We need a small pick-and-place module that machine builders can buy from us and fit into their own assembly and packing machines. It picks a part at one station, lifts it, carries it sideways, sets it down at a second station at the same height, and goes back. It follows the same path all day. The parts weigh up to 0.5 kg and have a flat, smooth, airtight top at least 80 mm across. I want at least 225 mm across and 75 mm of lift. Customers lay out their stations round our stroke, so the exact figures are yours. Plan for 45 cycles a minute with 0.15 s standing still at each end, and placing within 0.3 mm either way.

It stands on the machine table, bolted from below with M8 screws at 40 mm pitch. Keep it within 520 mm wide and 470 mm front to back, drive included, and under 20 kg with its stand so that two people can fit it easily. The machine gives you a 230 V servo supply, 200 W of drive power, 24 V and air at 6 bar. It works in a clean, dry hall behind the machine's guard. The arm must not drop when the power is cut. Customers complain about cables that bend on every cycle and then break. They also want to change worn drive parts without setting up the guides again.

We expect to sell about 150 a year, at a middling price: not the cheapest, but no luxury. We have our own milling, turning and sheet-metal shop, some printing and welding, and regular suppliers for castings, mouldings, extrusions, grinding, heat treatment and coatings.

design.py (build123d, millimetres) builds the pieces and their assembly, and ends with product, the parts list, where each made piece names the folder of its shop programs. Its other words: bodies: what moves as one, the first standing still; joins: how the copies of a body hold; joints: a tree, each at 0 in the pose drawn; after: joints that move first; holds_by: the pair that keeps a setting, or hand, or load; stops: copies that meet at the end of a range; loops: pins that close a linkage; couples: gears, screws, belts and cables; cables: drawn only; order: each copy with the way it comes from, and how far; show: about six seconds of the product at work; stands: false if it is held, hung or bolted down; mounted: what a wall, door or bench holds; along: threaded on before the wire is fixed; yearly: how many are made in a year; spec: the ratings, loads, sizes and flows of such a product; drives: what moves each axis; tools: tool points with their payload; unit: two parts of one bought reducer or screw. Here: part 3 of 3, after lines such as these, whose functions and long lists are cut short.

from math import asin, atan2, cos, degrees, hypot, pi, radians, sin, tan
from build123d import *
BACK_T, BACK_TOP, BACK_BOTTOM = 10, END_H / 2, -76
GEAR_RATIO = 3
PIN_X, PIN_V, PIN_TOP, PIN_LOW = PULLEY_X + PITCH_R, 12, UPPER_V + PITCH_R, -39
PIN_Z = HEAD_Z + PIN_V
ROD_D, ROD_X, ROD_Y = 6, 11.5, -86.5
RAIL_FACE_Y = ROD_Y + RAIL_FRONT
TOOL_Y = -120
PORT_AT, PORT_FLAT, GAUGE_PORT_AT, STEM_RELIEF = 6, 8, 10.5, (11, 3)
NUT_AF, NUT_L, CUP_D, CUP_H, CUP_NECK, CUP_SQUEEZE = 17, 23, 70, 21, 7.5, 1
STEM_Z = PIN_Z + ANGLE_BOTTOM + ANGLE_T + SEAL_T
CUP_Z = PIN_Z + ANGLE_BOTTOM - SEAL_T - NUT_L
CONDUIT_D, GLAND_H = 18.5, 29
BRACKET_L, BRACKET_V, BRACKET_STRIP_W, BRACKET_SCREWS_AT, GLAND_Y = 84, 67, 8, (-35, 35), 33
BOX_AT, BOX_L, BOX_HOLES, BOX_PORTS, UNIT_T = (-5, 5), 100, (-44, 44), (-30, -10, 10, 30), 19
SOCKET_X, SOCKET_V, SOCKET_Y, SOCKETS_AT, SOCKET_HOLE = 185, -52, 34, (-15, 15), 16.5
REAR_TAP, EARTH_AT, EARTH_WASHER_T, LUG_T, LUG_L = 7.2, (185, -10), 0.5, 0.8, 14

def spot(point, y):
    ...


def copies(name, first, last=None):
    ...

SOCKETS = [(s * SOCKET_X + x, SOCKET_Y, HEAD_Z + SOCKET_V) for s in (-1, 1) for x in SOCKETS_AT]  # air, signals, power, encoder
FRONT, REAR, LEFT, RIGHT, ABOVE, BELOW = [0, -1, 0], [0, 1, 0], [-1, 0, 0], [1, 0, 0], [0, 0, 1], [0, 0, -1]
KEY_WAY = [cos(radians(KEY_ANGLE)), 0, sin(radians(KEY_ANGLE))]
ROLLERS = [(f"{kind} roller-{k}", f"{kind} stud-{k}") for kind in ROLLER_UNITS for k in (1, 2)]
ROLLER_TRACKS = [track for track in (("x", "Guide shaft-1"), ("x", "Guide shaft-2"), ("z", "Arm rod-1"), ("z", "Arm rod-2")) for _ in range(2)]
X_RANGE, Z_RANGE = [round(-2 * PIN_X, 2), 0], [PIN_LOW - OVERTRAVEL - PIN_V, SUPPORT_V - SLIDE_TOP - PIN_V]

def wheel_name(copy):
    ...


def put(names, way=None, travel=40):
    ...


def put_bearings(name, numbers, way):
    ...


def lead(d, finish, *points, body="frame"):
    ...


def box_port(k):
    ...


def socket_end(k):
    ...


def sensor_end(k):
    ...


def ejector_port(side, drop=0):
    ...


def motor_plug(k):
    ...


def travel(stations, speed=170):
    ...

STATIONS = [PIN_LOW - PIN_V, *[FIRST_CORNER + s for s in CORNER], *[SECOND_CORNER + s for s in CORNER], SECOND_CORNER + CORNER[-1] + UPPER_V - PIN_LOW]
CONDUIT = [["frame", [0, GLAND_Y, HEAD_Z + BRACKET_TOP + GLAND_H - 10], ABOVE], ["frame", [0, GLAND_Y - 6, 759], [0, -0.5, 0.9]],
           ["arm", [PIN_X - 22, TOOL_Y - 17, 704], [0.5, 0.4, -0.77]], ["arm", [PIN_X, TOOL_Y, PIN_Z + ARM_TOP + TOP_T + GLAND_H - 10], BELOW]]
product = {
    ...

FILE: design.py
    # The working stroke ends 2 above a ledge buffer. Struck squarely, that takes 1.4 J in 4 mm (175 N/mm), and the motor's peak of 188 N
    # squeezes it 1.1; after 4 mm the slide's tongue meets the end of the carriage's slot.
    "stops": [
        {"joint": "x", "at": X_RANGE[0], "between": ["Carriage buffer-1", "End buffer-1"]},
        {"joint": "x", "at": X_RANGE[1], "between": ["Carriage buffer-3", "End buffer-3"]},
        {"joint": "z", "at": Z_RANGE[0], "between": ["Stop slide-1", "Ledge buffer-2"]},
        {"joint": "z", "at": Z_RANGE[1], "between": ["Stop slide-1", "Shaft support-2"]},  # the track sets the top; this catches a jump, 1.35 higher
    ],
    "couples": [
        {"follows": "rotor", "drive": "drive", "ratio": GEAR_RATIO, "between": ["Gearbox input-1", "Gearbox output-1"], "unit": True},
        *[{"follows": f"idler {k}", "drive": "drive", "between": [f"Idler pulley-{k}", "Drive pulley-1"], "belt": "Belt-1"} for k in (1, 2, 3)],
        {"follows": "tension roller", "drive": "drive", "between": ["Tension roller-1", "Drive pulley-1"], "belt": "Belt-1", "crossed": True},
        *[{"follows": wheel_name(ring), "drive": axis, "between": [ring, track], "friction": True} for (ring, _), (axis, track) in zip(ROLLERS, ROLLER_TRACKS)],
    ],
    "drives": [
        {"joint": "drive", "by": ["Motor stator-1", "Motor rotor-1"], "rated": 1.8, "peak": 5.4, "speed": 4000, "brake": True},
    ],
    "tools": [{"on": "Suction cup-1", "at": [PIN_X, TOOL_Y, CUP_Z - CUP_H], "payload_kg": 0.5}],
    # Supply rails, all from the control cabinet, which is left out:
    #   motor    servo amplifier behind a 6 A fuse, 3 x 230 V, 1.5 A rated, 4.6 A peak: Power connector, power cable 4 x 0.75 + 2 x 0.34
    #   earth    from the Power connector: one core to the motor's case, one wire of 1.5 to the Earth screw in the back plate
    #   brake    amplifier's brake output, 24 V 0.36 A: the pair in the power cable
    #   encoder  amplifier's feedback input, 5 V 0.15 A: Encoder connector, shielded encoder cable
    #   control  24 V 0.3 A: Signal connector, trunk cable, Distribution box; port 1 ejector (one valve output, one switch input),
    #            ports 2 to 4 the inputs of the left end, home and right end sensors
    #   air      6 bar, 25 l/min: Air inlet, tube 6, Ejector; vacuum by tube 4 through the conduit and the rail to the cup
    # The cabinet's stop button and guard door act on the amplifier's two safe-torque-off channels and drop the brake; the vacuum stays on.
    "cables": [
        {"d": CONDUIT_D, "finish": "black plastic", "through": CONDUIT},
        lead(4, "clear", ejector_port(1), ([-25, GLAND_Y, 646], RIGHT), ([0, GLAND_Y, 672], ABOVE), (CONDUIT[0][1], ABOVE)),
        lead(4, "clear", (CONDUIT[-1][1], BELOW), ([PIN_X + 1, TOOL_Y - 2, PIN_Z + 18], [0.35, 0.05, -0.94]),
             ([PIN_X + 12.5, TOOL_Y + 3, PIN_Z + 4], [0.7, 0.52, -0.5]), ([PIN_X + 20, -103, PIN_Z - 4], [0, 0.92, -0.4]),
             ([PIN_X + 13, -90.5, PIN_Z - 10.2], [-0.78, 0.52, -0.35]), ([PIN_X + 3.2, ROD_Y + 0.5, PIN_Z - 15], [-0.8, 0.1, -0.6]),
             ([PIN_X - 2, ROD_Y + 1.2, PIN_Z - 25.4], BELOW),
             ([PIN_X, ROD_Y + 1, STEM_Z + PORT_AT + 12.5], BELOW),
             ([PIN_X, RAIL_FACE_Y, STEM_Z + PORT_AT], FRONT), ([PIN_X, TOOL_Y + PORT_FLAT + 4, STEM_Z + PORT_AT], FRONT), body="arm"),
        lead(6, "blue plastic", ejector_port(-1), ([-200, SOCKET_Y, 596], BELOW), socket_end(0)),
        lead(6, "black rubber", (spot((BOX_AT[0] - BOX_L / 2, BOX_AT[1]), BACK_T + 10), LEFT), ([-135, 30, 608], LEFT), socket_end(1)),
        lead(4, "black rubber", ejector_port(1, 14), ([-54, 40, 632], REAR), ([-54, 56, 632], REAR), ([-44.5, 71, 621.5], [0.67, 0, -0.74]), box_port(0)),
        lead(3, "black rubber", sensor_end(0), ([-110, 70, 585], [0.8, 0.7, 0.4]), ([-40, 84, 607], [1, 0, 0.1]), box_port(1)),
        lead(3, "black rubber", sensor_end(1), ([-50, 55, 660], [0.6, 0.8, -0.2]), ([-5, 76, 628], [0.6, 0, -0.8]), box_port(2)),
        lead(3, "black rubber", sensor_end(2), ([136, 62, 567], REAR), ([100, 90, 576], [-1, 0, 0.4]), ([48, 86, 604], [-1, -0.3, 0.5]), box_port(3)),
        lead(8, "orange rubber", motor_plug(0), ([170, 135, 622], FRONT), ([170, 80, 620], FRONT), socket_end(2)),
        lead(3, "#9ac020 plastic", (spot((EARTH_AT[0] - LUG_L, EARTH_AT[1]), BACK_T + 2.9), LEFT), ([159, 23, 591], [0, 1, -0.7]),
             ([SOCKETS[2][0] - 6, SOCKET_Y, SOCKETS[2][2] + 10], BELOW)),  # green-yellow earth wire
        lead(6, "green rubber", motor_plug(1), ([200, 175, 622], FRONT), ([200, 80, 620], FRONT), socket_end(3)),
    ],
    # Belt change, with plates, bearings, guides, arm, motor and buffers left as they are set: lock the raised arm, undo the follower's two screws on the top run and
    # push the raised arm to one end; take out the jack screw, the ledge and the tensioner; the slack belt then slips forward over the front plate.
    "order": [
        put("Column-1"), put(["Slot nut-1", "Slot nut-3"], ABOVE, 70), put(["Slot nut-2", "Slot nut-4"], ABOVE), put("Column adapter-1", FRONT), put(copies("Column screw", 4), FRONT),
        {"group": "drive pulley", "steps": [put("Drive shaft-1"), put("Parallel key-1", KEY_WAY), put("Drive pulley-1", REAR, 70),
                                            *put_bearings("Rear", [1], REAR), *put_bearings("Front", [1], FRONT), put("Coupling key-1", KEY_WAY)]},
        *[{"group": f"idler {k}", "steps": [put(f"Idler shaft-{k}"), put(f"Idler pulley-{k}", REAR), *put_bearings("Rear", [k + 1], REAR), *put_bearings("Front", [k + 1], FRONT)]}
          for k in (1, 2, 3)],
        {"group": "tensioner", "steps": [put("Tension roller-1"), *put_bearings("Tension", [1], REAR), *put_bearings("Tension", [2], FRONT),
                                         put("Tension shim-1", REAR), put("Tension yoke-1", BELOW), put("Tension axle-1", FRONT)]},
        {"group": "belt unit", "steps": [
            put("Inner plate-1"), put(copies("Plate spacer", 4), FRONT), put("Belt guard-1", FRONT), put(copies("Guard screw", 6), REAR),
            put("@drive pulley", FRONT, 80), *[put(f"@idler {k}", FRONT, 60) for k in (1, 2, 3)],
            put(["Belt-1", "Belt profile-1", *copies("Profile insert", 2)], FRONT),
            put("Front plate-1", FRONT), put(copies("Spacer screw", 4), REAR, 60),
            put("@tensioner", BELOW, 70), put("Tension washer-1", FRONT), put("Tension screw-1", FRONT, 60), put("Coupling-1", REAR)]},
        {"group": "pin", "steps": [put("Follower pin-1"), *put_bearings("Track", [1], REAR), put("Follower block-1", REAR), put("Stop slide-1", FRONT, 60),
                                   put("Inner shim-1", FRONT), *put_bearings("Slot", [1], FRONT), put("Pin sleeve-1", FRONT), put("Pin sleeve-2", FRONT)]},
        {"group": "left end", "steps": [put("End plate-1"), put(copies("End buffer nut", 2), RIGHT), put(copies("End buffer", 2), RIGHT)]},
        {"group": "right end", "steps": [put("End plate-2"), put(copies("End buffer nut", 3, 4), LEFT), put(copies("End buffer", 3, 4), LEFT)]},
        {"group": "ledge", "steps": [put("Ledge-1"), put("Guide shaft-2", BELOW), put(copies("Shaft tie screw", 3, 5), ABOVE),
                                     put(copies("Ledge buffer nut", 2), ABOVE), put(copies("Ledge buffer", 2), ABOVE)]},
        {"group": "jack", "steps": [put("Jack screw-1"), put("Jack nut-1", ABOVE)]},
        {"group": "arm head", "steps": [put("Arm head-1"), *put_bearings("Arm", [1], FRONT), put("Pin sleeve-3", FRONT), *[put(f"Outer shim-{k}", FRONT) for k in (1, 2, 3)],
                                        *put_bearings("Arm", [2], FRONT), put("Circlip-1", FRONT), put("Top plate-1", ABOVE),
                                        put(copies("Top plate screw", 2), ABOVE), put("Conduit gland-1", ABOVE)]},
        {"group": "rail", "steps": [put(["Arm rail-1", *copies("Arm rod", 2)]), put(copies("Rail plug", 3), FRONT)]},
        {"group": "stem", "steps": [put("Cup stem-1"), put("Tube nipple-1", REAR), put("Gauge port screw-1", RIGHT), put("Stem washer-1", BELOW)]},
        {"group": "tool", "steps": [put("Tool angle-1"), put("Tube grommet-1", REAR), put("@stem", ABOVE, 80), put("Stem washer-2", BELOW), put("Stem nut-1", BELOW), put("Suction cup-1", BELOW), put("Hollow screw-1", BELOW)]},
        {"group": "carriage", "steps": [
            put("Carriage plate-1"), *[put(list(unit), REAR) for unit in ROLLERS[:4]], *[put(list(unit), FRONT) for unit in ROLLERS[4:]],
            put(copies("Stud nut", 4), FRONT), put(copies("Stud nut", 5, 8), REAR),
            put(copies("Carriage buffer", 2), LEFT), put(copies("Carriage buffer", 3, 4), RIGHT), put("@pin", REAR, 60),
            put("@arm head", FRONT), put("Pin washer-1", FRONT), put("Pin screw-1", FRONT), put("@rail", BELOW, 260), put(copies("Arm head screw", 2), FRONT),
            put("@tool", FRONT), put(copies("Tool angle screw", 2), FRONT)]},
        {"group": "head", "steps": [
            put("Back plate-1"), put(copies("Dowel", 4), REAR), put("Locking screw-1", FRONT), put("@belt unit", FRONT, 60), put(copies("Clamp strip", 2), FRONT, 30), put(copies("Inner plate screw", 6), FRONT, 30),
            put("@ledge", BELOW), put(copies("Ledge screw", 5), BELOW), put("@jack", BELOW),
            put("Conduit bracket-1", REAR), put("Bracket strip-1", FRONT), put(copies("Bracket screw", 2), FRONT), put("Conduit gland-2", ABOVE),
            put("@left end", LEFT), put(copies("End dowel", 2), REAR), put(copies("End plate screw", 3), REAR),
            {"group": "upper shaft", "steps": [put("Guide shaft-1"), put(copies("Shaft support", 2), BELOW), put(copies("Shaft tie screw", 2), BELOW)]},
            # The support screws stay snug until the shafts' end screws are tight; then the upper shaft is set parallel to the lower within 0.05, and they are tightened.
            {"put": ["@upper shaft"], "path": [[10, 0, 0], [0, 0, 60]]}, put(copies("Support screw", 4), REAR),
            put("@carriage", RIGHT, 180), put(copies("Clamp screw", 2), RIGHT),
            put("@right end", RIGHT), put(copies("End dowel", 3, 4), REAR), put(copies("End plate screw", 4, 6), REAR),
            put(copies("Shaft end screw", 2), LEFT), put(copies("Shaft end screw", 3, 4), RIGHT),
            {"group": "motor unit", "steps": [put("Motor adapter-1"), put(["Gearbox case-1", "Gearbox output-1", "Gearbox input-1"], REAR), put(copies("Gearbox screw", 4), FRONT, 70),
                                              put(["Motor stator-1", "Motor rotor-1"], REAR), put(copies("Motor screw", 4), REAR, 130), put("Hub screw-1", ABOVE)]},
            put("@motor unit", REAR), put(copies("Adapter screw", 4), REAR, 60),
            put(copies("Proximity sensor", 3), REAR), put(copies("Sensor nut", 3), REAR),
            put(["Distribution box-1", "Ejector-1"], REAR), put(copies("Unit screw", 4), REAR), put(copies("Signal plug", 4), REAR),
            put(copies("Socket bracket", 2), REAR), put(copies("Socket bracket screw", 4), REAR),
            put("Earth washer-1", REAR), put("Earth lug-1", REAR), put("Lug washer-1", REAR), put("Earth screw-1", REAR),
            put(["Air inlet-1", "Signal connector-1", "Power connector-1", "Encoder connector-1"], BELOW), put(copies("Connector nut", 4), ABOVE, 20)]},
        put("@head", FRONT, 80), put(copies("Mounting screw", 4), REAR, 50),
    ],
    "show": [*travel([0, *STATIONS]), *travel([*STATIONS[:0:-1], 0])],
    "stands": False,
    "mounted": ["Column-1"],  # bolted to a machine table, inside the cell's guard: the belt runs open
    "spec": {"grams": 15900, "volts": 230, "watts": 200,
             "flows": [{"of": "air", "bar": -0.65, "in": [PIN_X, TOOL_Y, CUP_Z - CUP_NECK], "out": [PIN_X, TOOL_Y + PORT_FLAT + 6, STEM_Z + PORT_AT], "bore": 2}]},
}
